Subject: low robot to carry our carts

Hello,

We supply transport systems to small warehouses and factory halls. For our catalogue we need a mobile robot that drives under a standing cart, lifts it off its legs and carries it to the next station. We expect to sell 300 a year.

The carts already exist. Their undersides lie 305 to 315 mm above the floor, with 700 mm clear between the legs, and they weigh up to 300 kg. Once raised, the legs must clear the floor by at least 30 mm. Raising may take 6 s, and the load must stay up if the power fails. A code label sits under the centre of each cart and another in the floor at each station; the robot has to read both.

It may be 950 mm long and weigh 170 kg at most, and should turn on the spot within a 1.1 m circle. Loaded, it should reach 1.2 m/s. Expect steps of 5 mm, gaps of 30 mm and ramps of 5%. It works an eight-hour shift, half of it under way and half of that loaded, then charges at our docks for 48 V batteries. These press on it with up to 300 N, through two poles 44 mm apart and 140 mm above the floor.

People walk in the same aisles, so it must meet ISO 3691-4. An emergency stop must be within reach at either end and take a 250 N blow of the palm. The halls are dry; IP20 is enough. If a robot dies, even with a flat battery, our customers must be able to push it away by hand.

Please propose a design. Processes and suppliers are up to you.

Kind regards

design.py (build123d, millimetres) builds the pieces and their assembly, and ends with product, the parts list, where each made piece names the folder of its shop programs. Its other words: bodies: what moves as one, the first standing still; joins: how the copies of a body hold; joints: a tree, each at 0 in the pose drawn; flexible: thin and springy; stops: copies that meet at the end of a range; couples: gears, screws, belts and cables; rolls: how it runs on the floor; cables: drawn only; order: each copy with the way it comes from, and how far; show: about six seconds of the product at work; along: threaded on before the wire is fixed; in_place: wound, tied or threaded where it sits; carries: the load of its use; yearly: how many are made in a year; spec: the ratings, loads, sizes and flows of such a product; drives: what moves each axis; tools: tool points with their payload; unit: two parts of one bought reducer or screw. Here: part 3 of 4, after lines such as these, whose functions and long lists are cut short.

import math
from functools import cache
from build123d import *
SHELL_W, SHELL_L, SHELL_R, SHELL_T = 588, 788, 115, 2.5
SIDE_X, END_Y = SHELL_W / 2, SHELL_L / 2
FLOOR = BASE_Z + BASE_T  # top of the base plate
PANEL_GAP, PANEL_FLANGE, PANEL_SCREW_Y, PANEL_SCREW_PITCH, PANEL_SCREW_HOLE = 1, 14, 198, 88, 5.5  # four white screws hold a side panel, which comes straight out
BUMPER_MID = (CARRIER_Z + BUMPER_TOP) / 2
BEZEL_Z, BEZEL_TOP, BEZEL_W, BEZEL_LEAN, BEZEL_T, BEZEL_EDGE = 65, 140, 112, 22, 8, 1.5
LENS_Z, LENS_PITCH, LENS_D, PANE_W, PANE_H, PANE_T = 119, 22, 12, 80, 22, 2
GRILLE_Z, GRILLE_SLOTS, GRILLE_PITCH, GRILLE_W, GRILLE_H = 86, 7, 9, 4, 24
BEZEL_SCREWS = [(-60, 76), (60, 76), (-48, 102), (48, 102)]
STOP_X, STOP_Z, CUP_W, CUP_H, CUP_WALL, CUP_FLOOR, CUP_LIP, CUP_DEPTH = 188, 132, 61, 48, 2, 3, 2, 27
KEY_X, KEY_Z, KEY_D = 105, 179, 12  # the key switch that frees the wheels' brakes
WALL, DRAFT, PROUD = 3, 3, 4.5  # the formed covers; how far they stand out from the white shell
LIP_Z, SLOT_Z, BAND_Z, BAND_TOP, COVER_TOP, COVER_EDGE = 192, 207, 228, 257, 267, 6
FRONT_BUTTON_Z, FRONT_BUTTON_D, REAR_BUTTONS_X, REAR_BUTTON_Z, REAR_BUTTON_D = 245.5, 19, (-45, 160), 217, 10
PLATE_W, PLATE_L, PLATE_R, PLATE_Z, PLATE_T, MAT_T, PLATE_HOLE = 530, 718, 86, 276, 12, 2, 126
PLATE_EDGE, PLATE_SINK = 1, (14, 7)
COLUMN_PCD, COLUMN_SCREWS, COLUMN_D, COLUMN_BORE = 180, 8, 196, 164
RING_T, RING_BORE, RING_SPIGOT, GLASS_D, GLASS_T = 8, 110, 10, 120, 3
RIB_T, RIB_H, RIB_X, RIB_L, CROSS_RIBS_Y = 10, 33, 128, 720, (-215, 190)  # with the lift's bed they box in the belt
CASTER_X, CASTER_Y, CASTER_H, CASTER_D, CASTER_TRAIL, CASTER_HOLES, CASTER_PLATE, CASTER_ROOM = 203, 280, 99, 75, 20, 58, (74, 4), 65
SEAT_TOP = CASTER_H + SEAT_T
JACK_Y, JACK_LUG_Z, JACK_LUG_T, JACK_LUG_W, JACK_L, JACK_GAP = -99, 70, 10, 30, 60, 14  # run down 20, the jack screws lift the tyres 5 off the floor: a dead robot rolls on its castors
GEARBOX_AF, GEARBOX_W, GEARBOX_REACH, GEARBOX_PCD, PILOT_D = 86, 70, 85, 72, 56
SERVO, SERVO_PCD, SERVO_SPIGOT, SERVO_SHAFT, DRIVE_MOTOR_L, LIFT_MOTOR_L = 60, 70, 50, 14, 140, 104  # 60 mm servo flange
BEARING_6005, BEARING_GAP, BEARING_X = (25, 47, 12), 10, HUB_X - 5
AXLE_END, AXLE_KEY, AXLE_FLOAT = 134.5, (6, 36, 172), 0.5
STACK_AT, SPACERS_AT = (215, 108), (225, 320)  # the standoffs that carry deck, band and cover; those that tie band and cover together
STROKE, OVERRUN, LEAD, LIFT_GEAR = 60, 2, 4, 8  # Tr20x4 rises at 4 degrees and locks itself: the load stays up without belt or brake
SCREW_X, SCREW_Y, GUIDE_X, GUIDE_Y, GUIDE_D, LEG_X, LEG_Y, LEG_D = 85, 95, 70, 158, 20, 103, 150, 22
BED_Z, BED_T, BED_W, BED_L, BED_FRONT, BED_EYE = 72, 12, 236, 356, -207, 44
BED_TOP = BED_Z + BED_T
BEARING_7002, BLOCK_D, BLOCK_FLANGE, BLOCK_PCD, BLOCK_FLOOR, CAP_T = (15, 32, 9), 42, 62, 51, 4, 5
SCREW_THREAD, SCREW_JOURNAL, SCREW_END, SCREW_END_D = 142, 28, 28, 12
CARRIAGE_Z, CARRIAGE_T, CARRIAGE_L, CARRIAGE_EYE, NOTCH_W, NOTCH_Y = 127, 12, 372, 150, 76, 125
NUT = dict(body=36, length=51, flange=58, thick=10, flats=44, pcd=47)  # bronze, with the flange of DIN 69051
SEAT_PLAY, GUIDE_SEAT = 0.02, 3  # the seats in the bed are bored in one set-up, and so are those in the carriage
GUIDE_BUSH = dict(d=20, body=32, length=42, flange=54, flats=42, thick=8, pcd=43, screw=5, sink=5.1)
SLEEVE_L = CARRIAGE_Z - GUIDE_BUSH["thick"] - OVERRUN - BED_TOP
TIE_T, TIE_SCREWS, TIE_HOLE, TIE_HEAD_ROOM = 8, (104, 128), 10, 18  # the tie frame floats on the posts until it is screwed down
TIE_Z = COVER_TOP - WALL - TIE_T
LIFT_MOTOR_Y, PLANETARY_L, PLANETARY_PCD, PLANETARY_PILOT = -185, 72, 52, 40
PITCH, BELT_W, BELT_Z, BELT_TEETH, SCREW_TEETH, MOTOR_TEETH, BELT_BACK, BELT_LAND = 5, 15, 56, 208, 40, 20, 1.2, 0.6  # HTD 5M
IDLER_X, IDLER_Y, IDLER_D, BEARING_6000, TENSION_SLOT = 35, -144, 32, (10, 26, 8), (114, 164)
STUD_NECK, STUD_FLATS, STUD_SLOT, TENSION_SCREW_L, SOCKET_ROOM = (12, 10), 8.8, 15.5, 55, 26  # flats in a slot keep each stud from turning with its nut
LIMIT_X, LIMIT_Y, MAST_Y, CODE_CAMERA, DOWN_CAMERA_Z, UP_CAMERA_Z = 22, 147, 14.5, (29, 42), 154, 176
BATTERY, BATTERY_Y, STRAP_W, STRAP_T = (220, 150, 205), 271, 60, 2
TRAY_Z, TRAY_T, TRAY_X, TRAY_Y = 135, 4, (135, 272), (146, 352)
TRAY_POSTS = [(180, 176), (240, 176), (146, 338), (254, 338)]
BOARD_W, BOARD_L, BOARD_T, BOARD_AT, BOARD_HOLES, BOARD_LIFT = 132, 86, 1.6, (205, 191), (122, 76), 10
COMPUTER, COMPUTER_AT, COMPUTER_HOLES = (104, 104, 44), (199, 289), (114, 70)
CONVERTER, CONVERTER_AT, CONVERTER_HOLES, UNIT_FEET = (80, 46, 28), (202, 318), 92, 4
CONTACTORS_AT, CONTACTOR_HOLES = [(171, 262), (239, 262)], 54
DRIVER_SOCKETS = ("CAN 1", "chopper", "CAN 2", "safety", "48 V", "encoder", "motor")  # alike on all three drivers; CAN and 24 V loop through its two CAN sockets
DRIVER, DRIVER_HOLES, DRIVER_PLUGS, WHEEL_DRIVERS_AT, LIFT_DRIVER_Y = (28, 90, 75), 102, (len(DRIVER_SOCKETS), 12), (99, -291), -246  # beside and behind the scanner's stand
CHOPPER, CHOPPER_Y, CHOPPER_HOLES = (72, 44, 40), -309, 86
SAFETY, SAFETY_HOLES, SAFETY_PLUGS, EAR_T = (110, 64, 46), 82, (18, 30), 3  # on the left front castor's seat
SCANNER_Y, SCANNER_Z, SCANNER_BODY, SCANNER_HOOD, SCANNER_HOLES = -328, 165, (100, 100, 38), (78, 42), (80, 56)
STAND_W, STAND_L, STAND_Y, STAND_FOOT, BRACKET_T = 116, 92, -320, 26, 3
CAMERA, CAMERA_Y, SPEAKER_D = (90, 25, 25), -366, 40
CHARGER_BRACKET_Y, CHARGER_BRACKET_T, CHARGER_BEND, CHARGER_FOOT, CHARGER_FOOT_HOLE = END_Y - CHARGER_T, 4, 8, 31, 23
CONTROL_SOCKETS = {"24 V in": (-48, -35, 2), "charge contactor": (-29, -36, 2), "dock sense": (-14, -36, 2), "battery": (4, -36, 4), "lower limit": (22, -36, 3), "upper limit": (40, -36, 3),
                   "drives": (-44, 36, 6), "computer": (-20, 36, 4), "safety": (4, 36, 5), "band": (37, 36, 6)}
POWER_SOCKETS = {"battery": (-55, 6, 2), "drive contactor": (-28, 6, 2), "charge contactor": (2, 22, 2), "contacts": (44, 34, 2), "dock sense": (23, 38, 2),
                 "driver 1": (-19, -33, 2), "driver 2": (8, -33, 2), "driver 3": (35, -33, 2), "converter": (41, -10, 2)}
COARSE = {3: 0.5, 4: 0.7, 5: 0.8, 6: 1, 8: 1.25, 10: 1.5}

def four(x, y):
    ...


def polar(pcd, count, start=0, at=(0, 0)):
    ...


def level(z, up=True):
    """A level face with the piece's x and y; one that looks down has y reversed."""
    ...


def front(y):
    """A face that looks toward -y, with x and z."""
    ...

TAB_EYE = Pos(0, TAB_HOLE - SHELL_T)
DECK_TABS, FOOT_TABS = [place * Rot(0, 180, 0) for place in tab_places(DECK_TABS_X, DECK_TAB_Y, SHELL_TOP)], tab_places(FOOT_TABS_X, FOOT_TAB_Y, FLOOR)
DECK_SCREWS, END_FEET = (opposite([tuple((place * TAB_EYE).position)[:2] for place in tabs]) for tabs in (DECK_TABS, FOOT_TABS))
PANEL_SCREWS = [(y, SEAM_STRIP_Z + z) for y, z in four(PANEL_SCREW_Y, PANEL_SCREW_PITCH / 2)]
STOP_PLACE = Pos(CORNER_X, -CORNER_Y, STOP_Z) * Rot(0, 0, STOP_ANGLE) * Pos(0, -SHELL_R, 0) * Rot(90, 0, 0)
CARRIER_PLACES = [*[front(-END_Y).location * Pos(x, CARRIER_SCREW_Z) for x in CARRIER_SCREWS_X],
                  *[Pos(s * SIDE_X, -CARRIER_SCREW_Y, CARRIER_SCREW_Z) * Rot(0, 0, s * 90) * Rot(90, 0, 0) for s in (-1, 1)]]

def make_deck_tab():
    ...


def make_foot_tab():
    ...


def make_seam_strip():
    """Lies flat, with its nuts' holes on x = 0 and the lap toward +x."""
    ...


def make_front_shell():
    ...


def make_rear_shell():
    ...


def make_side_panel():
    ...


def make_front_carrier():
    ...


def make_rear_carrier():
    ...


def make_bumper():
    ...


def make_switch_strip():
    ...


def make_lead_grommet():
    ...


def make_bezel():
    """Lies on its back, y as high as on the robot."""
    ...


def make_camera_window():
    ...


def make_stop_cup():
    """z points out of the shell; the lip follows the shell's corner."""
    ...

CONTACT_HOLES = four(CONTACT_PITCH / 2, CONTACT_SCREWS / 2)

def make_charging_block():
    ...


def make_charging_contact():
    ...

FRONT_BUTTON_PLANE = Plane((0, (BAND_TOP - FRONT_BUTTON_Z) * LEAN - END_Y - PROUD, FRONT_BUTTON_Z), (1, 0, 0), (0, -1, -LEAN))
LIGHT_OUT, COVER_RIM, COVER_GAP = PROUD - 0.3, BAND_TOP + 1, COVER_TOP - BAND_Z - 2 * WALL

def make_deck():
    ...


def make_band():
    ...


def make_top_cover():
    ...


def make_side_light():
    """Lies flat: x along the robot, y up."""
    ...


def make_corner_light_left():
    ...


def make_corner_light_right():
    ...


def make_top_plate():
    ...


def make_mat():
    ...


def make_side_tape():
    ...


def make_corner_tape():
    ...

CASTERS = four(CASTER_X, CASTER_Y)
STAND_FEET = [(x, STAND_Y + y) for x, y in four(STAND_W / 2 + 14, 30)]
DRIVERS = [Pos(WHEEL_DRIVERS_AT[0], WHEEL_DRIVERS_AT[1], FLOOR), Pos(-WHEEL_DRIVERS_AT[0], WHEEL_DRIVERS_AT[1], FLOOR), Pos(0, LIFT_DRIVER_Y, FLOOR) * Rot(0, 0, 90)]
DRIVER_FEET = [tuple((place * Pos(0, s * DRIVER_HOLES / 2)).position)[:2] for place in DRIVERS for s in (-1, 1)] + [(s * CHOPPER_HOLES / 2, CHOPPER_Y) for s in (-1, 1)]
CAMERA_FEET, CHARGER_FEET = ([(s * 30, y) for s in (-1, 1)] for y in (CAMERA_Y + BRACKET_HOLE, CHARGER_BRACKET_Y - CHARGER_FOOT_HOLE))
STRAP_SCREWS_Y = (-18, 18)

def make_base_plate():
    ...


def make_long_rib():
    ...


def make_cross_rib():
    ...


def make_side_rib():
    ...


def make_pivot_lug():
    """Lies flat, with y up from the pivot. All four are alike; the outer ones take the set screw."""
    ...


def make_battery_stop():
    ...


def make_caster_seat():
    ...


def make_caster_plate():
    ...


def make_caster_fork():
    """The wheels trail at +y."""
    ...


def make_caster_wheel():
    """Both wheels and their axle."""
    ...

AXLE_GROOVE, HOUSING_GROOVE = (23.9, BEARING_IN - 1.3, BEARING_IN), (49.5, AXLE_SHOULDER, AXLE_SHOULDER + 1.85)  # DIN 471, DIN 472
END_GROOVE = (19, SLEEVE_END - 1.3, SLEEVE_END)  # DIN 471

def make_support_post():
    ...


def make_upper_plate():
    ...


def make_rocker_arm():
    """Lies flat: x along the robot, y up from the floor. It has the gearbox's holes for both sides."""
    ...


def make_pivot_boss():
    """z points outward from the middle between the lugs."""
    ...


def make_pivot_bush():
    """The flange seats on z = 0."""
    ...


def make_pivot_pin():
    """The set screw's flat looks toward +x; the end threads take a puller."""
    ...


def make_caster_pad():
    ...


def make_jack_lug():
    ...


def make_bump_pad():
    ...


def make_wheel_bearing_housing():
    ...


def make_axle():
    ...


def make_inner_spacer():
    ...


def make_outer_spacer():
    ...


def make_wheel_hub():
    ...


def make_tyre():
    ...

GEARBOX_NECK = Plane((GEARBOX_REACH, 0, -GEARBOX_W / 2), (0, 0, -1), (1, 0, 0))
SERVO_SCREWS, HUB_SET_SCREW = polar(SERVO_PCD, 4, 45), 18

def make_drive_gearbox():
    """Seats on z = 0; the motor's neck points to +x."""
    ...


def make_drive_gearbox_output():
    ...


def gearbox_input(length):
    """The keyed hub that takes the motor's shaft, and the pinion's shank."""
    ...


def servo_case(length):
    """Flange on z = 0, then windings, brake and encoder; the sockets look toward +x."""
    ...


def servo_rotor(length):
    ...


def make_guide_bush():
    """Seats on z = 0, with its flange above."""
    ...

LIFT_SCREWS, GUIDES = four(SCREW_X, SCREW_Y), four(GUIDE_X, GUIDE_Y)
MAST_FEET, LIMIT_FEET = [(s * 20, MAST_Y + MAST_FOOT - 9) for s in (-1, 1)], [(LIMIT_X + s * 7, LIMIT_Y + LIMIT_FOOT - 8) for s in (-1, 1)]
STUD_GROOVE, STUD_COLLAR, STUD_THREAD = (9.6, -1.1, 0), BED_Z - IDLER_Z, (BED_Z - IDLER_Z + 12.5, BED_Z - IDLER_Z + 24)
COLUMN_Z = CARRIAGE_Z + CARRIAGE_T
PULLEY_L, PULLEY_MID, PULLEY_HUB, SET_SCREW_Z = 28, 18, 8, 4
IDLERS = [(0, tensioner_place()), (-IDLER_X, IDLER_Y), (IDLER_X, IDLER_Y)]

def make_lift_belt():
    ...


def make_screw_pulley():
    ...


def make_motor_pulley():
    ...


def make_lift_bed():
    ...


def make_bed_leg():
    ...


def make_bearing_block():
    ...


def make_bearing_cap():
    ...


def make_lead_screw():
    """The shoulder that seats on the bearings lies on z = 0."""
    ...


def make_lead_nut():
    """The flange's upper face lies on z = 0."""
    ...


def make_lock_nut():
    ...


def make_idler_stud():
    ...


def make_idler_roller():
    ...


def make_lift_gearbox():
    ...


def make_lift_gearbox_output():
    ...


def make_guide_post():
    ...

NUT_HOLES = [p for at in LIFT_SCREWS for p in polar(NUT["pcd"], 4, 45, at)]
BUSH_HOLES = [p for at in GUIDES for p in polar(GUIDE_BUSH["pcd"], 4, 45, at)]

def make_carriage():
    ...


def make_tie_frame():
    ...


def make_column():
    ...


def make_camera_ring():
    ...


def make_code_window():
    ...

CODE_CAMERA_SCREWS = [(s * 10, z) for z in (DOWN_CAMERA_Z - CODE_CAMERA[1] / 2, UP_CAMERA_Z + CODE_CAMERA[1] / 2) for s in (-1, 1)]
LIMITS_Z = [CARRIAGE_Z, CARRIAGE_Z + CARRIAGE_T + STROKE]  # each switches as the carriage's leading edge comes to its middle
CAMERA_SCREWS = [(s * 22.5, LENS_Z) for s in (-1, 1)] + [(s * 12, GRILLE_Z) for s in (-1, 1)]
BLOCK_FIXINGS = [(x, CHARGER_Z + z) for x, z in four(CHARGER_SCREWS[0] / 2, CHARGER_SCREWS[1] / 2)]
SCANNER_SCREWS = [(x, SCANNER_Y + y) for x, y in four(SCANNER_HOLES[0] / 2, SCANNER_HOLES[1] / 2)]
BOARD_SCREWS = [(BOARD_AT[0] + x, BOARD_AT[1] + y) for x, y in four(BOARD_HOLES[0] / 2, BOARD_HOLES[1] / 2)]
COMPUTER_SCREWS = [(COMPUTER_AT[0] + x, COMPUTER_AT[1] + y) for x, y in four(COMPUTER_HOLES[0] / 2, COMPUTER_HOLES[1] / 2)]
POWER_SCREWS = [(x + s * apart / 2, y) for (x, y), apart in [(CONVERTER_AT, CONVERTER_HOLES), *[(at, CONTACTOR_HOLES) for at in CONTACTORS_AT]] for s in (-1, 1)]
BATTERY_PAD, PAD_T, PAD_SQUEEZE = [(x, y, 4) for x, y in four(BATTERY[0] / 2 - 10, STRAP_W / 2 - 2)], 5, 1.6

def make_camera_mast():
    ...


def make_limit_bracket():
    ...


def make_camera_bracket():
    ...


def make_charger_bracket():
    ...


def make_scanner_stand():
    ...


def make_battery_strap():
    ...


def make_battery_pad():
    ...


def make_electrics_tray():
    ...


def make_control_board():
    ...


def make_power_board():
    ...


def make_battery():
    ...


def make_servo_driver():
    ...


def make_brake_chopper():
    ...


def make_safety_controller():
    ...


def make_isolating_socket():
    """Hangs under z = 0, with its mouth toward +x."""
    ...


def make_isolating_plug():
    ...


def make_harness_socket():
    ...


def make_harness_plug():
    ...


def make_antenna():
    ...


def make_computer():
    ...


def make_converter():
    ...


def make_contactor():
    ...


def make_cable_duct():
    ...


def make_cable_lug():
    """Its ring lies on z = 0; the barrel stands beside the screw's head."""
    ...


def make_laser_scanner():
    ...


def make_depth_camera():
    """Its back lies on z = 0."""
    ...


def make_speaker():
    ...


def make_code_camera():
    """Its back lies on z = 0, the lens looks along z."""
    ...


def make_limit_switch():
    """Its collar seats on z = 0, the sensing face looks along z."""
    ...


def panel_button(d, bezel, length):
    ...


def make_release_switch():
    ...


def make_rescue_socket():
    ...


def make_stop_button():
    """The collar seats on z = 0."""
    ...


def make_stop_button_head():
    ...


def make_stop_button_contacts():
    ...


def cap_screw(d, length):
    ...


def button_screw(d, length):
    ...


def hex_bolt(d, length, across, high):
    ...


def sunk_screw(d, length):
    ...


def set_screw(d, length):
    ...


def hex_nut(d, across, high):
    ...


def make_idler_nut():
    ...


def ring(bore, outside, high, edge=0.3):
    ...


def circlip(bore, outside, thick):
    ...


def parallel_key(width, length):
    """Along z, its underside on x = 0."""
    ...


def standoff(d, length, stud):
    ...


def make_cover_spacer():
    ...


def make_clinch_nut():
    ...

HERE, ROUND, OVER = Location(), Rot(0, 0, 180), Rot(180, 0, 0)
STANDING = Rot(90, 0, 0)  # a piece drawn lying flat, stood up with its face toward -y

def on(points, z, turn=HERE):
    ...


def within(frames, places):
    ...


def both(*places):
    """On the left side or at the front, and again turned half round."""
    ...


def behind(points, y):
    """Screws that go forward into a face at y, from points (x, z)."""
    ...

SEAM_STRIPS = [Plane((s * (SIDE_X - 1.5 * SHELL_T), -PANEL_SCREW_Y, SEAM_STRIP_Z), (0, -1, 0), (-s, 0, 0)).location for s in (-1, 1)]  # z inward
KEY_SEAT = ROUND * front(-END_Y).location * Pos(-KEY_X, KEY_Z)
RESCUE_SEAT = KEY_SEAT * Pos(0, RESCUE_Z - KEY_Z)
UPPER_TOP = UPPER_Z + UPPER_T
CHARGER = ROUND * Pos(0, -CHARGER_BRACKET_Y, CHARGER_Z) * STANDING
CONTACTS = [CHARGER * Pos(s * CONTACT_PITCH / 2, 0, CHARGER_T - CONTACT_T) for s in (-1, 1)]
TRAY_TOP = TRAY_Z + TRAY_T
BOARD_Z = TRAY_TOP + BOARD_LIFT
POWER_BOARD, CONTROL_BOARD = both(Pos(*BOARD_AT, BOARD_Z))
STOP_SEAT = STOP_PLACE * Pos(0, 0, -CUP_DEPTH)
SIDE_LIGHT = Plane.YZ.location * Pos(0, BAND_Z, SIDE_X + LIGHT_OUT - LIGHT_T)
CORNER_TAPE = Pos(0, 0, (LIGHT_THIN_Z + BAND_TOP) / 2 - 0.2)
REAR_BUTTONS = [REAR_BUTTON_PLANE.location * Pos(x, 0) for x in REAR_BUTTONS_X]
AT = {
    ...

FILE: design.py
    "Idler washer": on(IDLERS, BED_TOP),
    "Idler nut": on(IDLERS, BED_TOP + 1.6),
    "Tensioning screw": behind([(0, BED_Z + BED_T / 2)], IDLERS[0][1] + STUD_NECK[0] / 2 + TENSION_SCREW_L),
    "Tensioning lock nut": behind([(0, BED_Z + BED_T / 2)], BED_L / 2),
    "Lift belt": [Pos(0, 0, BELT_Z - BELT_W / 2)],
    "Guide post": on(GUIDES, BED_TOP - GUIDE_SEAT),
    "Guide post screw": on(GUIDES, BED_Z, OVER),
    "Lift buffer": on(GUIDES, BED_TOP) + on(GUIDES, TIE_Z - SLEEVE_L),
    "Camera mast": [Pos(0, MAST_Y, BED_TOP)],
    "Code camera": [Pos(0, 0, DOWN_CAMERA_Z) * Rot(0, 180, 0), Pos(0, 0, UP_CAMERA_Z)],
    "Code camera screw": behind(CODE_CAMERA_SCREWS, MAST_Y + BRACKET_T),
    "Limit bracket": [Pos(LIMIT_X, LIMIT_Y, BED_TOP)],
    "Bed bracket screw": on(MAST_FEET + LIMIT_FEET, BED_TOP + BRACKET_T),
    "Limit switch": [Pos(LIMIT_X, LIMIT_Y, z) * STANDING for z in LIMITS_Z],
    "Limit switch nut": behind([(LIMIT_X, z) for z in LIMITS_Z], LIMIT_Y + BRACKET_T),
    "Carriage": [Pos(0, 0, CARRIAGE_Z)],
    "Guide bush": on(GUIDES, CARRIAGE_Z, OVER),
    "Guide bush screw, thread lock": on(BUSH_HOLES, CARRIAGE_Z - GUIDE_BUSH["thick"] + GUIDE_BUSH["sink"], OVER),
    "Lead nut screw": on(NUT_HOLES, CARRIAGE_Z - NUT["thick"], OVER),
    "Column": [Pos(0, 0, COLUMN_Z)],
    "Column screw": on(polar(COLUMN_PCD, COLUMN_SCREWS), CARRIAGE_Z, OVER),
    "Tie frame": [Pos(0, 0, TIE_Z)],
    "Tie frame screw": on(GUIDES, TIE_Z + TIE_T),
    "Camera ring": [Pos(0, 0, PLATE_Z - RING_T)],
    "Code window": [Pos(0, 0, PLATE_Z - RING_T - RING_SPIGOT), Pos(0, 0, FLOOR)],
    "Top plate": [Pos(0, 0, PLATE_Z)],
    "Mat": [Pos(0, 0, PLATE_Z + PLATE_T)],
    "Top plate screw": on(polar(COLUMN_PCD, COLUMN_SCREWS), PLATE_Z + PLATE_T - PLATE_SINK[1]),
    "Servo driver": DRIVERS,
    "Brake chopper": [Pos(0, CHOPPER_Y, FLOOR)],
    "Driver screw": on(DRIVER_FEET, FLOOR + EAR_T),
    "Safety controller": [Pos(*CASTERS[3], SEAT_TOP)],
    "Safety controller screw": on([(CASTER_X, s * SAFETY_HOLES / 2 - CASTER_Y) for s in (-1, 1)], SEAT_TOP + EAR_T),
    "Camera bracket": [Pos(0, CAMERA_Y, FLOOR)],
    "Depth camera": [Pos(0, CAMERA_Y, LENS_Z) * STANDING],
    "Speaker": [Pos(0, CAMERA_Y, GRILLE_Z) * STANDING],
    "Camera screw": behind(CAMERA_SCREWS, CAMERA_Y + BRACKET_T),
    "Scanner stand": [Pos(0, STAND_Y, FLOOR)],
    "Laser scanner": [Pos(0, SCANNER_Y, SCANNER_Z)],
    "Scanner screw": on(SCANNER_SCREWS, SCANNER_Z - BRACKET_T, OVER),
    "Charger bracket": [ROUND * Pos(0, -CHARGER_BRACKET_Y, FLOOR)],
    "Charging block": [CHARGER],
    "Charging contact": CONTACTS,
    "Contact screw": within([CHARGER], on(CONTACT_HOLES, 0, OVER)),
    "Cable lug": within(CONTACTS, [OVER]),
    "Lug screw": within(CONTACTS, [OVER * Pos(0, 0, 1)]),
    "Charging block screw": within([ROUND], behind(BLOCK_FIXINGS, CHARGER_BRACKET_T - CHARGER_BRACKET_Y)),
    "Bracket screw": on(CHARGER_FEET, FLOOR + CHARGER_BRACKET_T) + on(CAMERA_FEET + STAND_FEET, FLOOR + BRACKET_T),
    "Battery": [Pos(0, BATTERY_Y, FLOOR)],
    "Battery pad": [Pos(0, BATTERY_Y, FLOOR + BATTERY[2] - PAD_SQUEEZE)],
    "Battery strap": [Pos(0, BATTERY_Y, FLOOR + RIB_H)],
    "Strap screw": on([(x, BATTERY_Y + y) for x, y in four(RIB_X, STRAP_SCREWS_Y[1])], FLOOR + RIB_H + STRAP_T),
    "Tray standoff": both(*on(TRAY_POSTS, FLOOR)),
    "Electrics tray": both(Pos(0, 0, TRAY_Z)),
    "Tray screw": both(*on(TRAY_POSTS, TRAY_TOP)),
    "Board standoff": both(*on(BOARD_SCREWS, TRAY_TOP)),
    "Power board": [POWER_BOARD],
    "Control board": [CONTROL_BOARD],
    "Board screw": both(*on(BOARD_SCREWS, BOARD_Z + BOARD_T)),
    "Computer": [ROUND * Pos(*COMPUTER_AT, TRAY_TOP)],
    "Converter": [Pos(*CONVERTER_AT, TRAY_TOP)],
    "Contactor": on(CONTACTORS_AT, TRAY_TOP),
    "Unit screw": on(POWER_SCREWS, TRAY_TOP + UNIT_FEET) + within([ROUND], on(COMPUTER_SCREWS, TRAY_TOP + UNIT_FEET)),
    "Front shell": [HERE],
    "Rear shell": [ROUND],
    "Deck tab": both(*DECK_TABS),
    "Foot tab": both(*FOOT_TABS),
    "Seam strip": both(*SEAM_STRIPS),
    "Side panel": both(HERE),
    "Clinch nut": both(*within(DECK_TABS, [TAB_EYE * Pos(0, 0, SHELL_T)]), *within(SEAM_STRIPS, [Pos(0, s * PANEL_SCREW_PITCH / 2, SHELL_T / 2) for s in (-1, 1)])),
    "Shell screw": on(END_FEET, FLOOR + SHELL_T),
    "Side panel screw": both(*[Plane.YZ.offset(SIDE_X).location * Pos(*p) for p in PANEL_SCREWS]),
    "Front carrier": [HERE],
    "Rear carrier": [ROUND],
    "Carrier washer": both(*within(CARRIER_PLACES, [Pos(0, 0, -SHELL_T) * OVER])),
    "Carrier screw": both(*within(CARRIER_PLACES, [Pos(0, 0, -SHELL_T - 0.5) * OVER])),
    "Lead grommet": both(front(SHELL_T - END_Y).location * Pos(0, BUMPER_MID)),
    "Switch strip": both(HERE),
    "Bumper": both(HERE),
    "Bezel": [front(-END_Y).location],
    "Camera window": [front(-END_Y).location * Pos(0, LENS_Z, BEZEL_T - PANE_T)],
    "Bezel screw": behind(BEZEL_SCREWS, SHELL_T - END_Y),
    "Stop cup": both(STOP_PLACE),
    "Stop button": both(STOP_SEAT),
    "Stop button head": both(STOP_SEAT),
    "Stop button nut": both(STOP_SEAT * Pos(0, 0, -CUP_FLOOR - 6)),
    "Stop button contacts": both(STOP_SEAT),
    "Brake release switch": [KEY_SEAT],
    "Rescue socket": [RESCUE_SEAT],
    "Release switch nut": [seat * Pos(0, 0, -SHELL_T - 4) for seat in (KEY_SEAT, RESCUE_SEAT)],
    "Deck standoff": on(four(*STACK_AT), UPPER_TOP),
    "Deck": [HERE],
    "Deck screw": on(DECK_SCREWS, SLOT_Z),
    "Button seal": within(REAR_BUTTONS, [Pos(0, 0, -0.1)]),
    "Reset button": [REAR_BUTTONS[0] * Pos(0, 0, 0.95)],
    "Start button": [REAR_BUTTONS[1] * Pos(0, 0, 0.95)],
    "Rear button nut": within(REAR_BUTTONS, [Pos(0, 0, -WALL - 2)]),
    "Band": [HERE],
    "Power button": [FRONT_BUTTON_PLANE.location],
    "Power button nut": [FRONT_BUTTON_PLANE.location * Pos(0, 0, -WALL - 3)],
    "Side light": both(SIDE_LIGHT),
    "Corner light left": both(HERE),
    "Corner light right": both(HERE),
    "Side LED strip": both(SIDE_LIGHT * Pos(0, 15)),
    "Corner LED strip": both(CORNER_TAPE, CORNER_TAPE * Rot(0, 180, 0)),
    "Cover standoff": on(four(*STACK_AT), BAND_Z + WALL),
    "Cover spacer": on(four(*SPACERS_AT), BAND_Z + WALL),
    "Spacer screw": on(four(*SPACERS_AT), BAND_Z, OVER),
    "Top cover": [HERE],
    "Cover screw": on(four(*STACK_AT) + four(*SPACERS_AT), COVER_TOP),
    "Cover centre screw": on(four(*TIE_SCREWS), COVER_TOP),
}

if __name__ == "__main__":
    assembly = Compound(children=[
        *[at * make_base_plate() for at in AT["Base plate"]],  # Base plate
        *[at * make_long_rib() for at in AT["Long rib"]],  # Long rib
        *[at * make_cross_rib() for at in AT["Cross rib"]],  # Cross rib
        *[at * make_side_rib() for at in AT["Side rib"]],  # Side rib
        *[at * make_pivot_lug() for at in AT["Pivot lug"]],  # Pivot lug
        *[at * make_battery_stop() for at in AT["Battery stop"]],  # Battery stop
        *[at * make_caster_seat() for at in AT["Caster seat"]],  # Caster seat
        *[at * make_caster_plate() for at in AT["Caster plate"]],  # Caster plate
        *[at * make_caster_fork() for at in AT["Caster fork"]],  # Caster fork
        *[at * make_caster_wheel() for at in AT["Caster wheel"]],  # Caster wheel
        *[at * cap_screw(6, 10) for at in AT["Caster screw, thread lock"]],  # Caster screw, thread lock
        *[at * make_support_post() for at in AT["Support post"]],  # Support post
        *[at * sunk_screw(8, 25) for at in AT["Base screw"]],  # Base screw
        *[at * make_bump_pad() for at in AT["Bump pad"]],  # Bump pad
        *[at * make_rocker_arm() for at in AT["Rocker arm"]],  # Rocker arm
        *[at * make_pivot_boss() for at in AT["Pivot boss"]],  # Pivot boss
        *[at * make_caster_pad() for at in AT["Caster pad"]],  # Caster pad
        *[at * make_jack_lug() for at in AT["Jack lug"]],  # Jack lug
        *[at * make_pivot_bush() for at in AT["Pivot bush"]],  # Pivot bush
        *[at * make_pivot_pin() for at in AT["Pivot pin"]],  # Pivot pin
        *[at * set_screw(6, 10) for at in AT["Pivot set screw, thread lock"]],  # Pivot set screw, thread lock
        *[at * hex_bolt(10, JACK_L, 16, 6.4) for at in AT["Jack screw"]],  # Jack screw
        *[at * hex_nut(10, 16, 5) for at in AT["Jack lock nut"]],  # Jack lock nut
        *[at * make_wheel_bearing_housing() for at in AT["Wheel bearing housing"]],  # Wheel bearing housing
        *[at * ring(32.6, *BEARING_6005[1:]) for at in AT["Wheel bearing outer ring"]],  # Wheel bearing outer ring
        *[at * ring(BEARING_6005[0], 32, BEARING_6005[2]) for at in AT["Wheel bearing inner ring"]],  # Wheel bearing inner ring
        *[at * make_inner_spacer() for at in AT["Inner spacer"]],  # Inner spacer
        *[at * make_outer_spacer() for at in AT["Outer spacer"]],  # Outer spacer
        *[at * circlip(41.5, HOUSING_GROOVE[0], 1.75) for at in AT["Housing circlip"]],  # Housing circlip
        *[at * make_axle() for at in AT["Axle"]],  # Axle
        *[at * circlip(AXLE_GROOVE[0], 30, 1.2) for at in AT["Axle circlip"]],  # Axle circlip
        *[at * parallel_key(*AXLE_KEY[:2]) for at in AT["Axle key"]],  # Axle key
        *[at * make_drive_gearbox() for at in AT["Drive gearbox"]],  # Drive gearbox
        *[at * make_drive_gearbox_output() for at in AT["Drive gearbox output"]],  # Drive gearbox output
        *[at * gearbox_input(GEARBOX_REACH - 31) for at in AT["Drive gearbox input"]],  # Drive gearbox input
        *[at * circlip(END_GROOVE[0], 24.4, 1.2) for at in AT["Gearbox circlip"]],  # Gearbox circlip
        *[at * cap_screw(6, 30) for at in AT["Housing screw"]],  # Housing screw
        *[at * servo_case(DRIVE_MOTOR_L) for at in AT["Drive motor"]],  # Drive motor
        *[at * servo_rotor(DRIVE_MOTOR_L) for at in AT["Drive motor rotor"]],  # Drive motor rotor
        *[at * cap_screw(5, 16) for at in AT["Motor screw"]],  # Motor screw
        *[at * set_screw(4, 4) for at in AT["Input set screw, thread lock"]],  # Input set screw, thread lock
        *[at * make_wheel_hub() for at in AT["Wheel hub"]],  # Wheel hub
        *[at * make_tyre() for at in AT["Tyre"]],  # Tyre
        *[at * cap_screw(5, 12) for at in AT["Wheel screw, thread lock"]],  # Wheel screw, thread lock
        *[at * make_upper_plate() for at in AT["Upper plate"]],  # Upper plate
        *[at * cap_screw(8, 25) for at in AT["Upper plate screw"]],  # Upper plate screw
        *[at * make_cable_duct() for at in AT["Cable duct"]],  # Cable duct
        *[at * button_screw(4, 8) for at in AT["Duct screw"]],  # Duct screw
        *[at * make_isolating_socket() for at in AT["Isolating socket"]],  # Isolating socket
        *[at * make_isolating_plug() for at in AT["Isolating plug"]],  # Isolating plug
        *[at * cap_screw(4, 25) for at in AT["Isolator screw"]],  # Isolator screw
        *[at * make_harness_socket() for at in AT["Harness socket"]],  # Harness socket

        *[at * make_harness_plug() for at in AT["Harness plug"]],  # Harness plug
        *[at * cap_screw(3, 8) for at in AT["Harness socket screw"]],  # Harness socket screw
        *[at * make_antenna() for at in AT["Antenna"]],  # Antenna
        *[at * make_lift_bed() for at in AT["Lift bed"]],  # Lift bed
        *[at * make_bed_leg() for at in AT["Bed leg"]],  # Bed leg
        *[at * cap_screw(8, 25) for at in AT["Leg screw"]],  # Leg screw
        *[at * make_bearing_block() for at in AT["Bearing block"]],  # Bearing block
        *[at * ring(21.1, *BEARING_7002[1:]) for at in AT["Screw bearing outer ring"]],  # Screw bearing outer ring
        *[at * ring(BEARING_7002[0], 20.5, BEARING_7002[2]) for at in AT["Screw bearing inner ring"]],  # Screw bearing inner ring
        *[at * make_bearing_cap() for at in AT["Bearing cap"]],  # Bearing cap
        *[at * cap_screw(5, 25) for at in AT["Bearing cap screw"]],  # Bearing cap screw
        *[at * make_lead_screw() for at in AT["Lead screw"]],  # Lead screw
        *[at * make_lead_nut() for at in AT["Lead nut"]],  # Lead nut
        *[at * make_lock_nut() for at in AT["Lock nut"]],  # Lock nut
        *[at * parallel_key(4, 20) for at in AT["Screw key"]],  # Screw key
        *[at * make_screw_pulley() for at in AT["Screw pulley"]],  # Screw pulley
        *[at * set_screw(4, 8) for at in AT["Screw pulley set screw, thread lock"]],  # Screw pulley set screw, thread lock
        *[at * make_lift_gearbox() for at in AT["Lift gearbox"]],  # Lift gearbox
        *[at * make_lift_gearbox_output() for at in AT["Lift gearbox output"]],  # Lift gearbox output
        *[at * gearbox_input(PLANETARY_L - 25) for at in AT["Lift gearbox input"]],  # Lift gearbox input
        *[at * cap_screw(5, 20) for at in AT["Lift gearbox screw"]],  # Lift gearbox screw
        *[at * servo_case(LIFT_MOTOR_L) for at in AT["Lift motor"]],  # Lift motor
        *[at * servo_rotor(LIFT_MOTOR_L) for at in AT["Lift motor rotor"]],  # Lift motor rotor
        *[at * parallel_key(5, 20) for at in AT["Motor key"]],  # Motor key
        *[at * make_motor_pulley() for at in AT["Motor pulley"]],  # Motor pulley
        *[at * set_screw(4, 4) for at in AT["Motor pulley set screw, thread lock"]],  # Motor pulley set screw, thread lock
        *[at * make_idler_stud() for at in AT["Idler stud"]],  # Idler stud
        *[at * ring(15.7, *BEARING_6000[1:]) for at in AT["Idler bearing outer ring"]],  # Idler bearing outer ring
        *[at * ring(BEARING_6000[0], 15.1, BEARING_6000[2]) for at in AT["Idler bearing inner ring"]],  # Idler bearing inner ring
        *[at * make_idler_roller() for at in AT["Idler roller"]],  # Idler roller
        *[at * circlip(STUD_GROOVE[0], 13.4, 1) for at in AT["Idler circlip"]],  # Idler circlip
        *[at * ring(8.4, 16, 1.6, 0.05) for at in AT["Idler washer"]],  # Idler washer
        *[at * make_idler_nut() for at in AT["Idler nut"]],  # Idler nut
        *[at * hex_bolt(6, TENSION_SCREW_L, 10, 4) for at in AT["Tensioning screw"]],  # Tensioning screw
        *[at * hex_nut(6, 10, 3) for at in AT["Tensioning lock nut"]],  # Tensioning lock nut
        *[at * make_lift_belt() for at in AT["Lift belt"]],  # Lift belt
        *[at * make_guide_post() for at in AT["Guide post"]],  # Guide post
        *[at * cap_screw(8, 25) for at in AT["Guide post screw"]],  # Guide post screw
        *[at * ring(GUIDE_D - 0.4, 32, SLEEVE_L) for at in AT["Lift buffer"]],  # Lift buffer
        *[at * make_camera_mast() for at in AT["Camera mast"]],  # Camera mast
        *[at * make_code_camera() for at in AT["Code camera"]],  # Code camera
        *[at * cap_screw(3, 8) for at in AT["Code camera screw"]],  # Code camera screw
        *[at * make_limit_bracket() for at in AT["Limit bracket"]],  # Limit bracket
        *[at * cap_screw(5, 12) for at in AT["Bed bracket screw"]],  # Bed bracket screw
        *[at * make_limit_switch() for at in AT["Limit switch"]],  # Limit switch
        *[at * hex_nut(12, 17, 4) for at in AT["Limit switch nut"]],  # Limit switch nut
        *[at * make_carriage() for at in AT["Carriage"]],  # Carriage
        *[at * make_guide_bush() for at in AT["Guide bush"]],  # Guide bush
        *[at * cap_screw(5, 12) for at in AT["Guide bush screw, thread lock"]],  # Guide bush screw, thread lock
        *[at * cap_screw(6, 20) for at in AT["Lead nut screw"]],  # Lead nut screw
        *[at * make_column() for at in AT["Column"]],  # Column
        *[at * cap_screw(8, 25) for at in AT["Column screw"]],  # Column screw
        *[at * make_tie_frame() for at in AT["Tie frame"]],  # Tie frame
        *[at * button_screw(8, 20) for at in AT["Tie frame screw"]],  # Tie frame screw
        *[at * make_camera_ring() for at in AT["Camera ring"]],  # Camera ring
        *[at * make_code_window() for at in AT["Code window"]],  # Code window
        *[at * make_top_plate() for at in AT["Top plate"]],  # Top plate
        *[at * make_mat() for at in AT["Mat"]],  # Mat
        *[at * cap_screw(8, 25) for at in AT["Top plate screw"]],  # Top plate screw
        *[at * make_servo_driver() for at in AT["Servo driver"]],  # Servo driver
        *[at * make_brake_chopper() for at in AT["Brake chopper"]],  # Brake chopper
        *[at * cap_screw(5, 12) for at in AT["Driver screw"]],  # Driver screw
        *[at * make_safety_controller() for at in AT["Safety controller"]],  # Safety controller
        *[at * cap_screw(5, 10) for at in AT["Safety controller screw"]],  # Safety controller screw
        *[at * make_camera_bracket() for at in AT["Camera bracket"]],  # Camera bracket
        *[at * make_depth_camera() for at in AT["Depth camera"]],  # Depth camera
        *[at * make_speaker() for at in AT["Speaker"]],  # Speaker
        *[at * cap_screw(3, 8) for at in AT["Camera screw"]],  # Camera screw
        *[at * make_scanner_stand() for at in AT["Scanner stand"]],  # Scanner stand
        *[at * make_laser_scanner() for at in AT["Laser scanner"]],  # Laser scanner
        *[at * cap_screw(5, 12) for at in AT["Scanner screw"]],  # Scanner screw
        *[at * make_charger_bracket() for at in AT["Charger bracket"]],  # Charger bracket
        *[at * make_charging_block() for at in AT["Charging block"]],  # Charging block
        *[at * make_charging_contact() for at in AT["Charging contact"]],  # Charging contact
        *[at * cap_screw(4, 14) for at in AT["Contact screw"]],  # Contact screw
        *[at * make_cable_lug() for at in AT["Cable lug"]],  # Cable lug
        *[at * cap_screw(4, 8) for at in AT["Lug screw"]],  # Lug screw
        *[at * cap_screw(4, 12) for at in AT["Charging block screw"]],  # Charging block screw
        *[at * cap_screw(5, 12) for at in AT["Bracket screw"]],  # Bracket screw
        *[at * make_battery() for at in AT["Battery"]],  # Battery
        *[at * make_battery_pad() for at in AT["Battery pad"]],  # Battery pad
        *[at * make_battery_strap() for at in AT["Battery strap"]],  # Battery strap
        *[at * cap_screw(5, 12) for at in AT["Strap screw"]],  # Strap screw
        *[at * standoff(5, TRAY_Z - FLOOR, 8) for at in AT["Tray standoff"]],  # Tray standoff
        *[at * make_electrics_tray() for at in AT["Electrics tray"]],  # Electrics tray
        *[at * button_screw(5, 10) for at in AT["Tray screw"]],  # Tray screw
        *[at * standoff(3, BOARD_LIFT, 6) for at in AT["Board standoff"]],  # Board standoff
        *[at * make_power_board() for at in AT["Power board"]],  # Power board
        *[at * make_control_board() for at in AT["Control board"]],  # Control board
        *[at * cap_screw(3, 8) for at in AT["Board screw"]],  # Board screw
        *[at * make_computer() for at in AT["Computer"]],  # Computer
        *[at * make_converter() for at in AT["Converter"]],  # Converter
        *[at * make_contactor() for at in AT["Contactor"]],  # Contactor
        *[at * cap_screw(4, 8) for at in AT["Unit screw"]],  # Unit screw
        *[at * make_front_shell() for at in AT["Front shell"]],  # Front shell
        *[at * make_rear_shell() for at in AT["Rear shell"]],  # Rear shell
        *[at * make_deck_tab() for at in AT["Deck tab"]],  # Deck tab
        *[at * make_foot_tab() for at in AT["Foot tab"]],  # Foot tab
        *[at * make_seam_strip() for at in AT["Seam strip"]],  # Seam strip
        *[at * make_side_panel() for at in AT["Side panel"]],  # Side panel
        *[at * make_clinch_nut() for at in AT["Clinch nut"]],  # Clinch nut
        *[at * button_screw(5, 10) for at in AT["Shell screw"]],  # Shell screw
        *[at * button_screw(4, 8) for at in AT["Side panel screw"]],  # Side panel screw
        *[at * make_front_carrier() for at in AT["Front carrier"]],  # Front carrier
        *[at * make_rear_carrier() for at in AT["Rear carrier"]],  # Rear carrier
        *[at * ring(3.2, 7, 0.5, 0.05) for at in AT["Carrier washer"]],  # Carrier washer
        *[at * button_screw(3, 6) for at in AT["Carrier screw"]],  # Carrier screw
        *[at * make_lead_grommet() for at in AT["Lead grommet"]],  # Lead grommet
        *[at * make_switch_strip() for at in AT["Switch strip"]],  # Switch strip
        *[at * make_bumper() for at in AT["Bumper"]],  # Bumper
        *[at * make_bezel() for at in AT["Bezel"]],  # Bezel
        *[at * make_camera_window() for at in AT["Camera window"]],  # Camera window
        *[at * button_screw(3, 6) for at in AT["Bezel screw"]],  # Bezel screw
        *[at * make_stop_cup() for at in AT["Stop cup"]],  # Stop cup
        *[at * make_stop_button() for at in AT["Stop button"]],  # Stop button
        *[at * make_stop_button_head() for at in AT["Stop button head"]],  # Stop button head
        *[at * ring(22, 29, 6) for at in AT["Stop button nut"]],  # Stop button nut
        *[at * make_stop_button_contacts() for at in AT["Stop button contacts"]],  # Stop button contacts
        *[at * make_release_switch() for at in AT["Brake release switch"]],  # Brake release switch
        *[at * make_rescue_socket() for at in AT["Rescue socket"]],  # Rescue socket
        *[at * hex_nut(KEY_D, 17, 4) for at in AT["Release switch nut"]],  # Release switch nut
        *[at * standoff(5, BAND_Z - WALL - UPPER_TOP, 8) for at in AT["Deck standoff"]],  # Deck standoff
        *[at * make_deck() for at in AT["Deck"]],  # Deck
        *[at * button_screw(4, 8) for at in AT["Deck screw"]],  # Deck screw
        *[at * ring(REAR_BUTTON_D, 12.5, 1.2, 0.1) for at in AT["Button seal"]],  # Button seal
        *[at * panel_button(REAR_BUTTON_D, 12.5, 14) for at in AT["Reset button"]],  # Reset button
        *[at * panel_button(REAR_BUTTON_D, 12.5, 14) for at in AT["Start button"]],  # Start button
        *[at * hex_nut(REAR_BUTTON_D, 12, 2) for at in AT["Rear button nut"]],  # Rear button nut
        *[at * make_band() for at in AT["Band"]],  # Band
        *[at * panel_button(FRONT_BUTTON_D, 22, 14) for at in AT["Power button"]],  # Power button
        *[at * hex_nut(FRONT_BUTTON_D, 22, 3) for at in AT["Power button nut"]],  # Power button nut
        *[at * make_side_light() for at in AT["Side light"]],  # Side light
        *[at * make_corner_light_left() for at in AT["Corner light left"]],  # Corner light left
        *[at * make_corner_light_right() for at in AT["Corner light right"]],  # Corner light right
        *[at * make_side_tape() for at in AT["Side LED strip"]],  # Side LED strip
        *[at * make_corner_tape() for at in AT["Corner LED strip"]],  # Corner LED strip
        *[at * standoff(5, COVER_GAP, 14) for at in AT["Cover standoff"]],  # Cover standoff
        *[at * make_cover_spacer() for at in AT["Cover spacer"]],  # Cover spacer
        *[at * button_screw(5, 10) for at in AT["Spacer screw"]],  # Spacer screw
        *[at * make_top_cover() for at in AT["Top cover"]],  # Top cover
        *[at * button_screw(5, 10) for at in AT["Cover screw"]],  # Cover screw
        *[at * button_screw(4, 10) for at in AT["Cover centre screw"]],  # Cover centre screw
    ])

# ---------------------------------------------------------------- the product
CASTER = "twin-wheel swivel castor, top plate 74 x 74, 75 x 2 x 20 polyurethane, 200 kg"
DRIVE_SERVO = "servo motor 48 V 400 W, 1.27 N m, 3000 rpm, with 17-bit encoder and 1.5 N m spring brake"
DRIVE_GEARBOX = "right-angle hypoid gearbox 15:1, sealed, hollow output 20, 50 N m, keyed input hub"
LIFT_SERVO = "servo motor 48 V 200 W, 0.64 N m, 3000 rpm, with absolute multi-turn encoder and 1.3 N m spring brake"
LIFT_GEARBOX_NAME = "planetary gearbox 60, 8:1, sealed, 15 N m, keyed input hub"
LEAD_SCREW = "trapezoidal lead screw Tr20x4 and flanged bronze nut, thread 142 long, end turned for bearings, greased"
SCREW_BEARING = "angular contact ball bearing 7002, 15 x 32 x 9, sealed, for pairs"
STOP_BUTTON = "emergency stop button 22 mm, low 40 mm head, twist release, two NC contacts"
ISOLATOR_NAME = "battery isolating connector 80 V 120 A, touch-proof socket and latching link plug with handle"
COUPLING_NAME = "latching connector, 6 poles, 5 A, keyed, flanged socket and plug"
UP, DOWN, AHEAD, ASTERN = [0, 0, 1], [0, 0, -1], [0, -1, 0], [0, 1, 0]
POLE = 3.6  # from the middle of an XT60 socket
SIDES = [("left", 0, 1), ("right", 1, -1)]


def thread(male, d, pitch, z0, z1):
    return {"male": male, "d": d, "pitch": pitch, "from": [0, 0, z0], "to": [0, 0, z1]}


def tapped(points, d, depth, plane):
    return [{"male": False, "d": d, "pitch": COARSE[d], "from": list(plane.from_local_coords((*p, 0))), "to": list(plane.from_local_coords((*p, -depth)))} for p in points]


def bought_standoff(d, length, stud):
    return {"bought": f"male-female hexagon standoff M{d} x {length} + {stud}, steel", "material": "steel", "finish": "zinc steel", "grams": round(0.013 * d * d * length, 1),
            "threads": [thread(True, d, COARSE[d], -stud, 0), thread(False, d, COARSE[d], length - min(length - 2, 10), length)]}


def every(*names):
    return [f"{name}-{k + 1}" for name in names for k in range(len(AT[name]))]


def share(k, of, *names):
    """The copies that belong to unit k of so many like units."""
    return [copy for name in names for copy in every(name)[k * len(AT[name]) // of:(k + 1) * len(AT[name]) // of]]


def axis_of(place, way=1):
    return [way * round(v, 6) for v in Plane(place).z_dir]


def hinge(name, stands_on, place, **more):
    return {"name": name, "type": "hinge", "on": stands_on, "moves": name, "at": list(place.position), "axis": axis_of(place), **more}


def put(copies, way, travel=60):
    return {"put": copies, "from": way, "travel": travel}


def first(*copies):
    return {"put": list(copies)}


def bearing(name, k):
    return [f"{name} outer ring-{k}", f"{name} inner ring-{k}"]


def power_socket(name, dx=0, dy=0):
    x, y, _ = POWER_SOCKETS[name]
    return (POWER_BOARD * Pos(x + dx, y + dy, BOARD_T)).position


def control_socket(name):
    return (CONTROL_BOARD * Pos(*CONTROL_SOCKETS[name][:2], BOARD_T)).position


def driver_plug(k, name):
    count, pitch = DRIVER_PLUGS
    return (DRIVERS[k] * Pos(0, (DRIVER_SOCKETS.index(name) - count // 2) * pitch, DRIVER[2] + 8)).position


def safety_plug(column, row):
    return (AT["Safety controller"][0] * Pos((column - 2.5) * SAFETY_PLUGS[0], (row - 0.5) * SAFETY_PLUGS[1], SAFETY[2] + 6)).position


def computer_port(y, z):
    return (AT["Computer"][0] * Pos(-COMPUTER[0] / 2 - 6, y, z)).position


def lead(d, colour, *corners, ends_on="chassis"):
    """A cable from corner to corner, with bends of 3.3 diameters."""
    points = [Vector(*p) for p in corners]
    ways = [(b - a).normalized() for a, b in zip(points, points[1:])]
    through = [(points[0], ways[0])]
    for p, a, b in zip(points[1:], ways, ways[1:]):
        reach = 3.3 * d * math.tan(math.radians(a.get_angle(b)) / 2)
        through += [(p - a * reach, a)] * ((p - a * reach - through[-1][0]).length > 2) + [(p + b * reach, b)]
    through = [["chassis", list(p), list(way)] for p, way in through]
    if ends_on != "chassis":  # the last bend hangs free, and takes up the rocker's travel
        through = through[:-2] + [[ends_on, *point[1:]] for point in through[-2:]]
    return {"d": d, "finish": f"{colour} rubber", "through": [*through, [ends_on, list(points[-1]), list(ways[-1])]]}


def caster(k):
    return [put(share(k, 4, "Caster plate", "Caster fork", "Caster wheel"), DOWN, 110), put(share(k, 4, "Caster screw, thread lock"), DOWN, 100)]


def drive_module(side, k, s):
    out, inward, motor_way = [s, 0, 0], [-s, 0, 0], axis_of(AT["Drive motor"][k])
    own = lambda *names: share(k, 2, *names)
    return [
        {"group": f"{side} hub", "steps": [
            first(*own("Wheel bearing housing")), put(bearing("Wheel bearing", 2 * k + 1), out), put(own("Outer spacer", "Inner spacer"), out), put(bearing("Wheel bearing", 2 * k + 2), out),
            put(own("Housing circlip"), out, 20), put(own("Axle"), out, 130), put(own("Axle circlip"), inward, 90), put(own("Axle key"), [0, s, 0], 20)]},
        {"group": f"{side} wheel", "steps": [first(*own("Wheel hub")), {"put": own("Tyre"), "in_place": "poured"}]},  # pressed and cured on the hub
        {"group": f"{side} weldment", "steps": [first(*own("Rocker arm")), put(own("Pivot boss", "Jack lug"), out), put(own("Caster pad"), ASTERN, 80)]},
        {"group": f"{side} drive", "steps": [
            first(f"@{side} weldment"), put(own("Pivot bush")[:1], inward, 25), put(own("Pivot bush")[1:], out, 25), *caster(k),
            put(own("Jack lock nut"), UP), put(own("Jack screw"), UP), put([f"@{side} hub"], out, 130),
            put(own("Drive gearbox", "Drive gearbox output", "Drive gearbox input"), inward, 90), put(own("Housing screw"), out), put(own("Gearbox circlip"), inward, 15),
            put(own("Drive motor", "Drive motor rotor"), motor_way), put(share(k, 3, "Motor screw"), motor_way, 160), put(share(k, 3, "Input set screw, thread lock"), inward)]},
        put([f"@{side} drive"], UP, 220), put(own("Pivot pin"), out, 110), put(own("Pivot set screw, thread lock"), UP, 20), put([f"@{side} wheel"], out, 80), put(own("Wheel screw, thread lock"), out)]


def lift_screw(k):
    own = lambda *names: share(k, 4, *names)
    return [
        {"group": f"screw {k + 1}", "steps": [
            first(*own("Bearing block")), put(bearing("Screw bearing", 2 * k + 1), UP), put(bearing("Screw bearing", 2 * k + 2), UP), put(own("Bearing cap"), UP)]},
        put([f"@screw {k + 1}"], UP), put(own("Bearing cap screw"), UP)]


def pulley_on(k):
    own, way = lambda *names: share(k, 4, *names), axis_of(AT["Screw pulley set screw, thread lock"][k])
    return [put(own("Screw key"), way, 15), put(own("Screw pulley"), DOWN), put(own("Screw pulley set screw, thread lock"), way, 20)]


def idler_stud_on(k):
    own = lambda *names: share(k, 3, *names)
    return [put(own("Idler stud"), DOWN), put(own("Idler washer"), UP), put(own("Idler nut"), UP)]


def idler_roller_on(k):
    own = lambda *names: share(k, 3, *names)
    return [
        {"group": f"roller {k + 1}", "steps": [first(*own("Idler roller")), put(bearing("Idler bearing", 2 * k + 2), DOWN), put(bearing("Idler bearing", 2 * k + 1), DOWN)]},
        put([f"@roller {k + 1}"], DOWN), put(own("Idler circlip"), DOWN, 15)]


def upper_plate(side, k, s):
    own = lambda *names: share(k, 2, *names)
    isolator = [put(every("Isolating socket", "Isolating plug"), DOWN), put(every("Isolator screw"), DOWN)] * (side == "left")
    return [{"group": f"{side} plate", "steps": [first(*own("Upper plate")), *isolator, put(own("Harness socket", "Harness plug"), UP), put(own("Harness socket screw", "Antenna"), UP)]},
            put([f"@{side} plate"], UP)]


def end_of_shell(end, k, extra):
    own, out, stop = lambda *names: share(k, 2, *names), [AHEAD, ASTERN][k], AT["Stop button"][k]
    screws = [put([copy], axis_of(place), 20) for name in ("Clinch nut", "Carrier washer", "Carrier screw") for copy, place in zip(every(name), AT[name]) if copy in own(name)]
    nuts = len(own("Clinch nut"))
    return [
        {"group": f"{end} stop", "steps": [first(*own("Stop cup")), put(own("Stop button", "Stop button head"), axis_of(stop)), put(own("Stop button nut"), axis_of(stop, -1)), put(own("Stop button contacts"), axis_of(stop, -1))]},
        {"group": f"{end} weldment", "steps": [first(f"{end} shell-1"), put(own("Deck tab", "Foot tab", "Seam strip"), [ASTERN, AHEAD][k], 200)]},
        {"group": f"{end} end", "steps": [
            first(f"@{end} weldment"), *screws[:nuts], put([f"{end} carrier-1"], out, 200), *screws[nuts:], *extra, put(own("Lead grommet"), [ASTERN, AHEAD][k], 15),
            put(own("Switch strip"), out, 200), put(own("Bumper"), out, 220), put([f"@{end} stop"], axis_of(stop), 100)]},
        put([f"@{end} end"], out, 220)]


product = {
    "name": "Under-ride shelf-lifting mobile robot, 300 kg",
    "yearly": 300,
    # The short screws of brackets, drivers, trays, strap and shells get thread lock too; those through ABS or acetal get none.
    "pieces": {
        "Base plate": {"folder": "base_plate", "material": "mild steel S235", "finish": "#2b2d30 paint"},
        "Long rib": {"folder": "long_rib", "material": "mild steel S235", "finish": "#2b2d30 paint"},
        "Cross rib": {"folder": "cross_rib", "material": "mild steel S235", "finish": "#2b2d30 paint"},
        "Side rib": {"folder": "side_rib", "material": "mild steel S235", "finish": "#2b2d30 paint"},
        "Pivot lug": {"folder": "pivot_lug", "material": "mild steel S235", "finish": "#2b2d30 paint"},
        "Battery stop": {"folder": "battery_stop", "material": "mild steel S235", "finish": "#2b2d30 paint"},
        "Caster seat": {"folder": "caster_seat", "material": "mild steel S235", "finish": "#2b2d30 paint"},
        "Caster plate": {"bought": CASTER, "material": "steel", "finish": "zinc steel", "grams": 260},
        "Caster fork": {"bought": CASTER, "material": "steel", "finish": "zinc steel", "grams": 480},
        "Caster wheel": {"bought": CASTER, "material": "polyurethane", "finish": "#4a4d52 rubber", "grams": 330},
        "Caster screw, thread lock": {"bought": "ISO4762 M6x10"},
        "Support post": {"folder": "support_post", "material": "free-cutting steel 11SMnPb30", "finish": "zinc steel"},
        "Base screw": {"bought": "ISO10642 M8x25"},
        "Bump pad": {"folder": "bump_pad", "material": "rubber", "finish": "black rubber"},
        "Rocker arm": {"folder": "rocker_arm", "material": "mild steel S235", "finish": "#2b2d30 paint"},
        "Pivot boss": {"folder": "pivot_boss", "material": "mild steel S235", "finish": "#2b2d30 paint"},
        "Caster pad": {"folder": "caster_pad", "material": "mild steel S235", "finish": "#2b2d30 paint"},
        "Jack lug": {"folder": "jack_lug", "material": "mild steel S235", "finish": "#2b2d30 paint"},
        "Pivot bush": {"bought": "flanged composite bush 16 x 18 x 17, flange 24", "material": "mild steel strip with sintered bronze and PTFE lining", "finish": "tin-plated steel", "grams": 8.3},
        "Pivot pin": {"folder": "pivot_pin", "material": "hardened shaft steel", "finish": "ground steel"},
        "Pivot set screw, thread lock": {"bought": "ISO4026 M6x10"},
        "Jack screw": {"bought": "ISO4017 M10x60"},
        "Jack lock nut": {"bought": "ISO4035 M10"},
        "Wheel bearing housing": {"folder": "wheel_bearing_housing", "material": "steel C45", "finish": "blackened steel"},
        "Wheel bearing outer ring": {"bought": "BEARING 6005"},
        "Wheel bearing inner ring": {"bought": "BEARING 6005"},
        "Inner spacer": {"folder": "inner_spacer", "material": "free-cutting steel 11SMnPb30", "finish": "blackened steel"},
        "Outer spacer": {"folder": "outer_spacer", "material": "free-cutting steel 11SMnPb30", "finish": "blackened steel"},
        "Housing circlip": {"bought": "circlip without lugs for a bore of 47, groove 49.5 x 1.85", "material": "spring steel", "finish": "blackened spring steel", "grams": 6.5},
        "Axle": {"folder": "axle", "material": "alloy steel 42CrMo4", "finish": "blackened steel"},
        "Axle circlip": {"bought": "circlip without lugs for a shaft of 25, groove 23.9 x 1.3", "material": "spring steel", "finish": "blackened spring steel", "grams": 1.8},
        "Axle key": {"bought": "feather key 6 x 6 x 36, round ends", "material": "steel C45", "finish": "bright steel", "grams": 10},
        "Drive gearbox": {"bought": DRIVE_GEARBOX, "material": "aluminium", "finish": "aluminium", "grams": 1500, "threads": tapped(polar(GEARBOX_PCD, 4, 45), 6, 14, level(0)) + tapped(SERVO_SCREWS, 5, 12, GEARBOX_NECK)},
        "Drive gearbox output": {"bought": DRIVE_GEARBOX, "material": "steel", "finish": "bright steel", "grams": 620},
        "Drive gearbox input": {"bought": DRIVE_GEARBOX, "material": "steel", "finish": "bright steel", "grams": 110, "threads": tapped([(0, -HUB_SET_SCREW)], 4, 3.2, Plane.YZ.offset(12.5))},
        "Gearbox circlip": {"bought": "circlip without lugs for a shaft of 20, groove 19 x 1.3", "material": "spring steel", "finish": "blackened spring steel", "grams": 1.3},
        "Housing screw": {"bought": "ISO4762 M6x30"},
        "Drive motor": {"bought": DRIVE_SERVO, "material": "aluminium", "finish": "black paint", "grams": 1400},
        "Drive motor rotor": {"bought": DRIVE_SERVO, "material": "steel", "finish": "bright steel", "grams": 520},
        "Motor screw": {"bought": "ISO4762 M5x16"},
        "Input set screw, thread lock": {"bought": "ISO4026 M4x4"},
        "Wheel hub": {"folder": "wheel_hub", "material": "aluminium 6061-T6", "finish": "aluminium"},
        "Tyre": {"folder": "tyre", "material": "rubber NR", "finish": "#34363a rubber"},
        "Wheel screw, thread lock": {"bought": "ISO4762 M5x12"},
        "Upper plate": {"folder": "upper_plate", "material": "mild steel S235", "finish": "zinc steel"},
        "Upper plate screw": {"bought": "ISO4762 M8x25"},
        "Cable duct": {"bought": "slotted wiring duct 40 x 30, open, with retaining fingers, 240 long", "material": "PVC", "finish": "grey plastic", "grams": 45},
        "Duct screw": {"bought": "ISO7380 M4x8"},
        "Isolating socket": {"bought": ISOLATOR_NAME, "material": "PC", "finish": "red plastic", "grams": 45},
        "Isolating plug": {"bought": ISOLATOR_NAME, "material": "PC", "finish": "red plastic", "grams": 40},
        "Isolator screw": {"bought": "ISO4762 M4x25"},
        "Harness socket": {"bought": COUPLING_NAME, "material": "pa6", "finish": "black plastic", "grams": 6},
        "Harness plug": {"bought": COUPLING_NAME, "material": "pa6", "finish": "grey plastic", "grams": 4},
        "Harness socket screw": {"bought": "ISO4762 M3x8"},
        "Antenna": {"bought": "Wi-Fi puck antenna 2.4 and 5 GHz, 40 x 12, self-adhesive, with coaxial lead", "material": "ABS", "finish": "black plastic", "grams": 18},
        "Lift bed": {"folder": "lift_bed", "material": "mild steel S235", "finish": "zinc steel"},
        "Bed leg": {"folder": "bed_leg", "material": "free-cutting steel 11SMnPb30", "finish": "zinc steel"},
        "Leg screw": {"bought": "ISO4762 M8x25"},
        "Bearing block": {"folder": "bearing_block", "material": "steel C45", "finish": "blackened steel"},
        "Screw bearing outer ring": {"bought": SCREW_BEARING, "material": "bearing steel", "finish": "ground steel", "grams": 22},
        "Screw bearing inner ring": {"bought": SCREW_BEARING, "material": "bearing steel", "finish": "ground steel", "grams": 9},
        "Bearing cap": {"folder": "bearing_cap", "material": "mild steel S235", "finish": "zinc steel"},
        "Bearing cap screw": {"bought": "ISO4762 M5x25"},
        "Lead screw": {"bought": LEAD_SCREW, "material": "steel C45", "finish": "bright steel", "grams": 350, "threads": [thread(True, 20, LEAD, 0, SCREW_THREAD), thread(True, 15, 1, -SCREW_JOURNAL, 1 - 2 * BEARING_7002[2])]},
        "Lead nut": {"bought": LEAD_SCREW, "material": "phosphor bronze", "finish": "bronze", "grams": 410, "threads": [thread(False, 20, LEAD, -NUT["thick"], NUT["length"] - NUT["thick"])]},
        "Lock nut": {"bought": "precision bearing lock nut M15x1", "material": "steel", "finish": "blackened steel", "grams": 16, "threads": [thread(False, 15, 1, -9, 0)]},
        "Screw key": {"bought": "feather key 4 x 4 x 20, round ends", "material": "steel C45", "finish": "bright steel", "grams": 2.4},
        "Screw pulley": {"bought": "timing pulley HTD 5M, 40 teeth, 15 mm belt, bore 12, keyway", "material": "aluminium 6061", "finish": "aluminium", "grams": 175, "threads": tapped([(0, SET_SCREW_Z)], 4, 9.2, Plane.YZ.offset(17))},
        "Screw pulley set screw, thread lock": {"bought": "ISO4026 M4x8"},
        "Lift gearbox": {"bought": LIFT_GEARBOX_NAME, "material": "steel", "finish": "grey steel", "grams": 680, "threads": tapped(polar(PLANETARY_PCD, 4, 45), 5, 12, level(0, False)) + tapped(SERVO_SCREWS, 5, 12, level(PLANETARY_L))},
        "Lift gearbox output": {"bought": LIFT_GEARBOX_NAME, "material": "steel", "finish": "bright steel", "grams": 220},
        "Lift gearbox input": {"bought": LIFT_GEARBOX_NAME, "material": "steel", "finish": "bright steel", "grams": 90, "threads": tapped([(0, -HUB_SET_SCREW)], 4, 3.2, Plane.YZ.offset(12.5))},
        "Lift gearbox screw": {"bought": "ISO4762 M5x20"},
        "Lift motor": {"bought": LIFT_SERVO, "material": "aluminium", "finish": "black paint", "grams": 1050},
        "Lift motor rotor": {"bought": LIFT_SERVO, "material": "steel", "finish": "bright steel", "grams": 310},
        "Motor key": {"bought": "feather key 5 x 5 x 20, round ends", "material": "steel C45", "finish": "bright steel", "grams": 3.7},
        "Motor pulley": {"bought": "timing pulley HTD 5M, 20 teeth, 15 mm belt, bore 14, keyway", "material": "steel", "finish": "grey steel", "grams": 95, "threads": tapped([(0, SET_SCREW_Z)], 4, 3.7, Plane.YZ.offset(13))},
        "Motor pulley set screw, thread lock": {"bought": "ISO4026 M4x4"},
        "Idler stud": {"folder": "idler_stud", "material": "free-cutting steel 11SMnPb30", "finish": "blackened steel", "threads": [thread(True, 8, 1.25, *STUD_THREAD)]},
        "Idler bearing outer ring": {"bought": "BEARING 6000"},
        "Idler bearing inner ring": {"bought": "BEARING 6000"},
        "Idler roller": {"folder": "idler_roller", "material": "free-cutting steel 11SMnPb30", "finish": "blackened steel"},
        "Idler circlip": {"bought": "circlip without lugs for a shaft of 10, groove 9.6 x 1.1", "material": "spring steel", "finish": "blackened spring steel", "grams": 0.4},
        "Idler washer": {"bought": "ISO7089 M8"},
        "Idler nut": {"bought": "ISO7040 M8"},
        "Tensioning screw": {"bought": "ISO4017 M6x55"},
        "Tensioning lock nut": {"bought": "ISO4035 M6"},
        "Lift belt": {"bought": "timing belt HTD 5M, 5 mm pitch, 15 wide, endless, 1040 long, 208 teeth", "material": "rubber", "finish": "black rubber", "grams": 55, "flexible": True},
        "Guide post": {"folder": "guide_post", "material": "hardened shaft steel", "finish": "ground steel"},
        "Guide post screw": {"bought": "ISO4762 M8x25"},
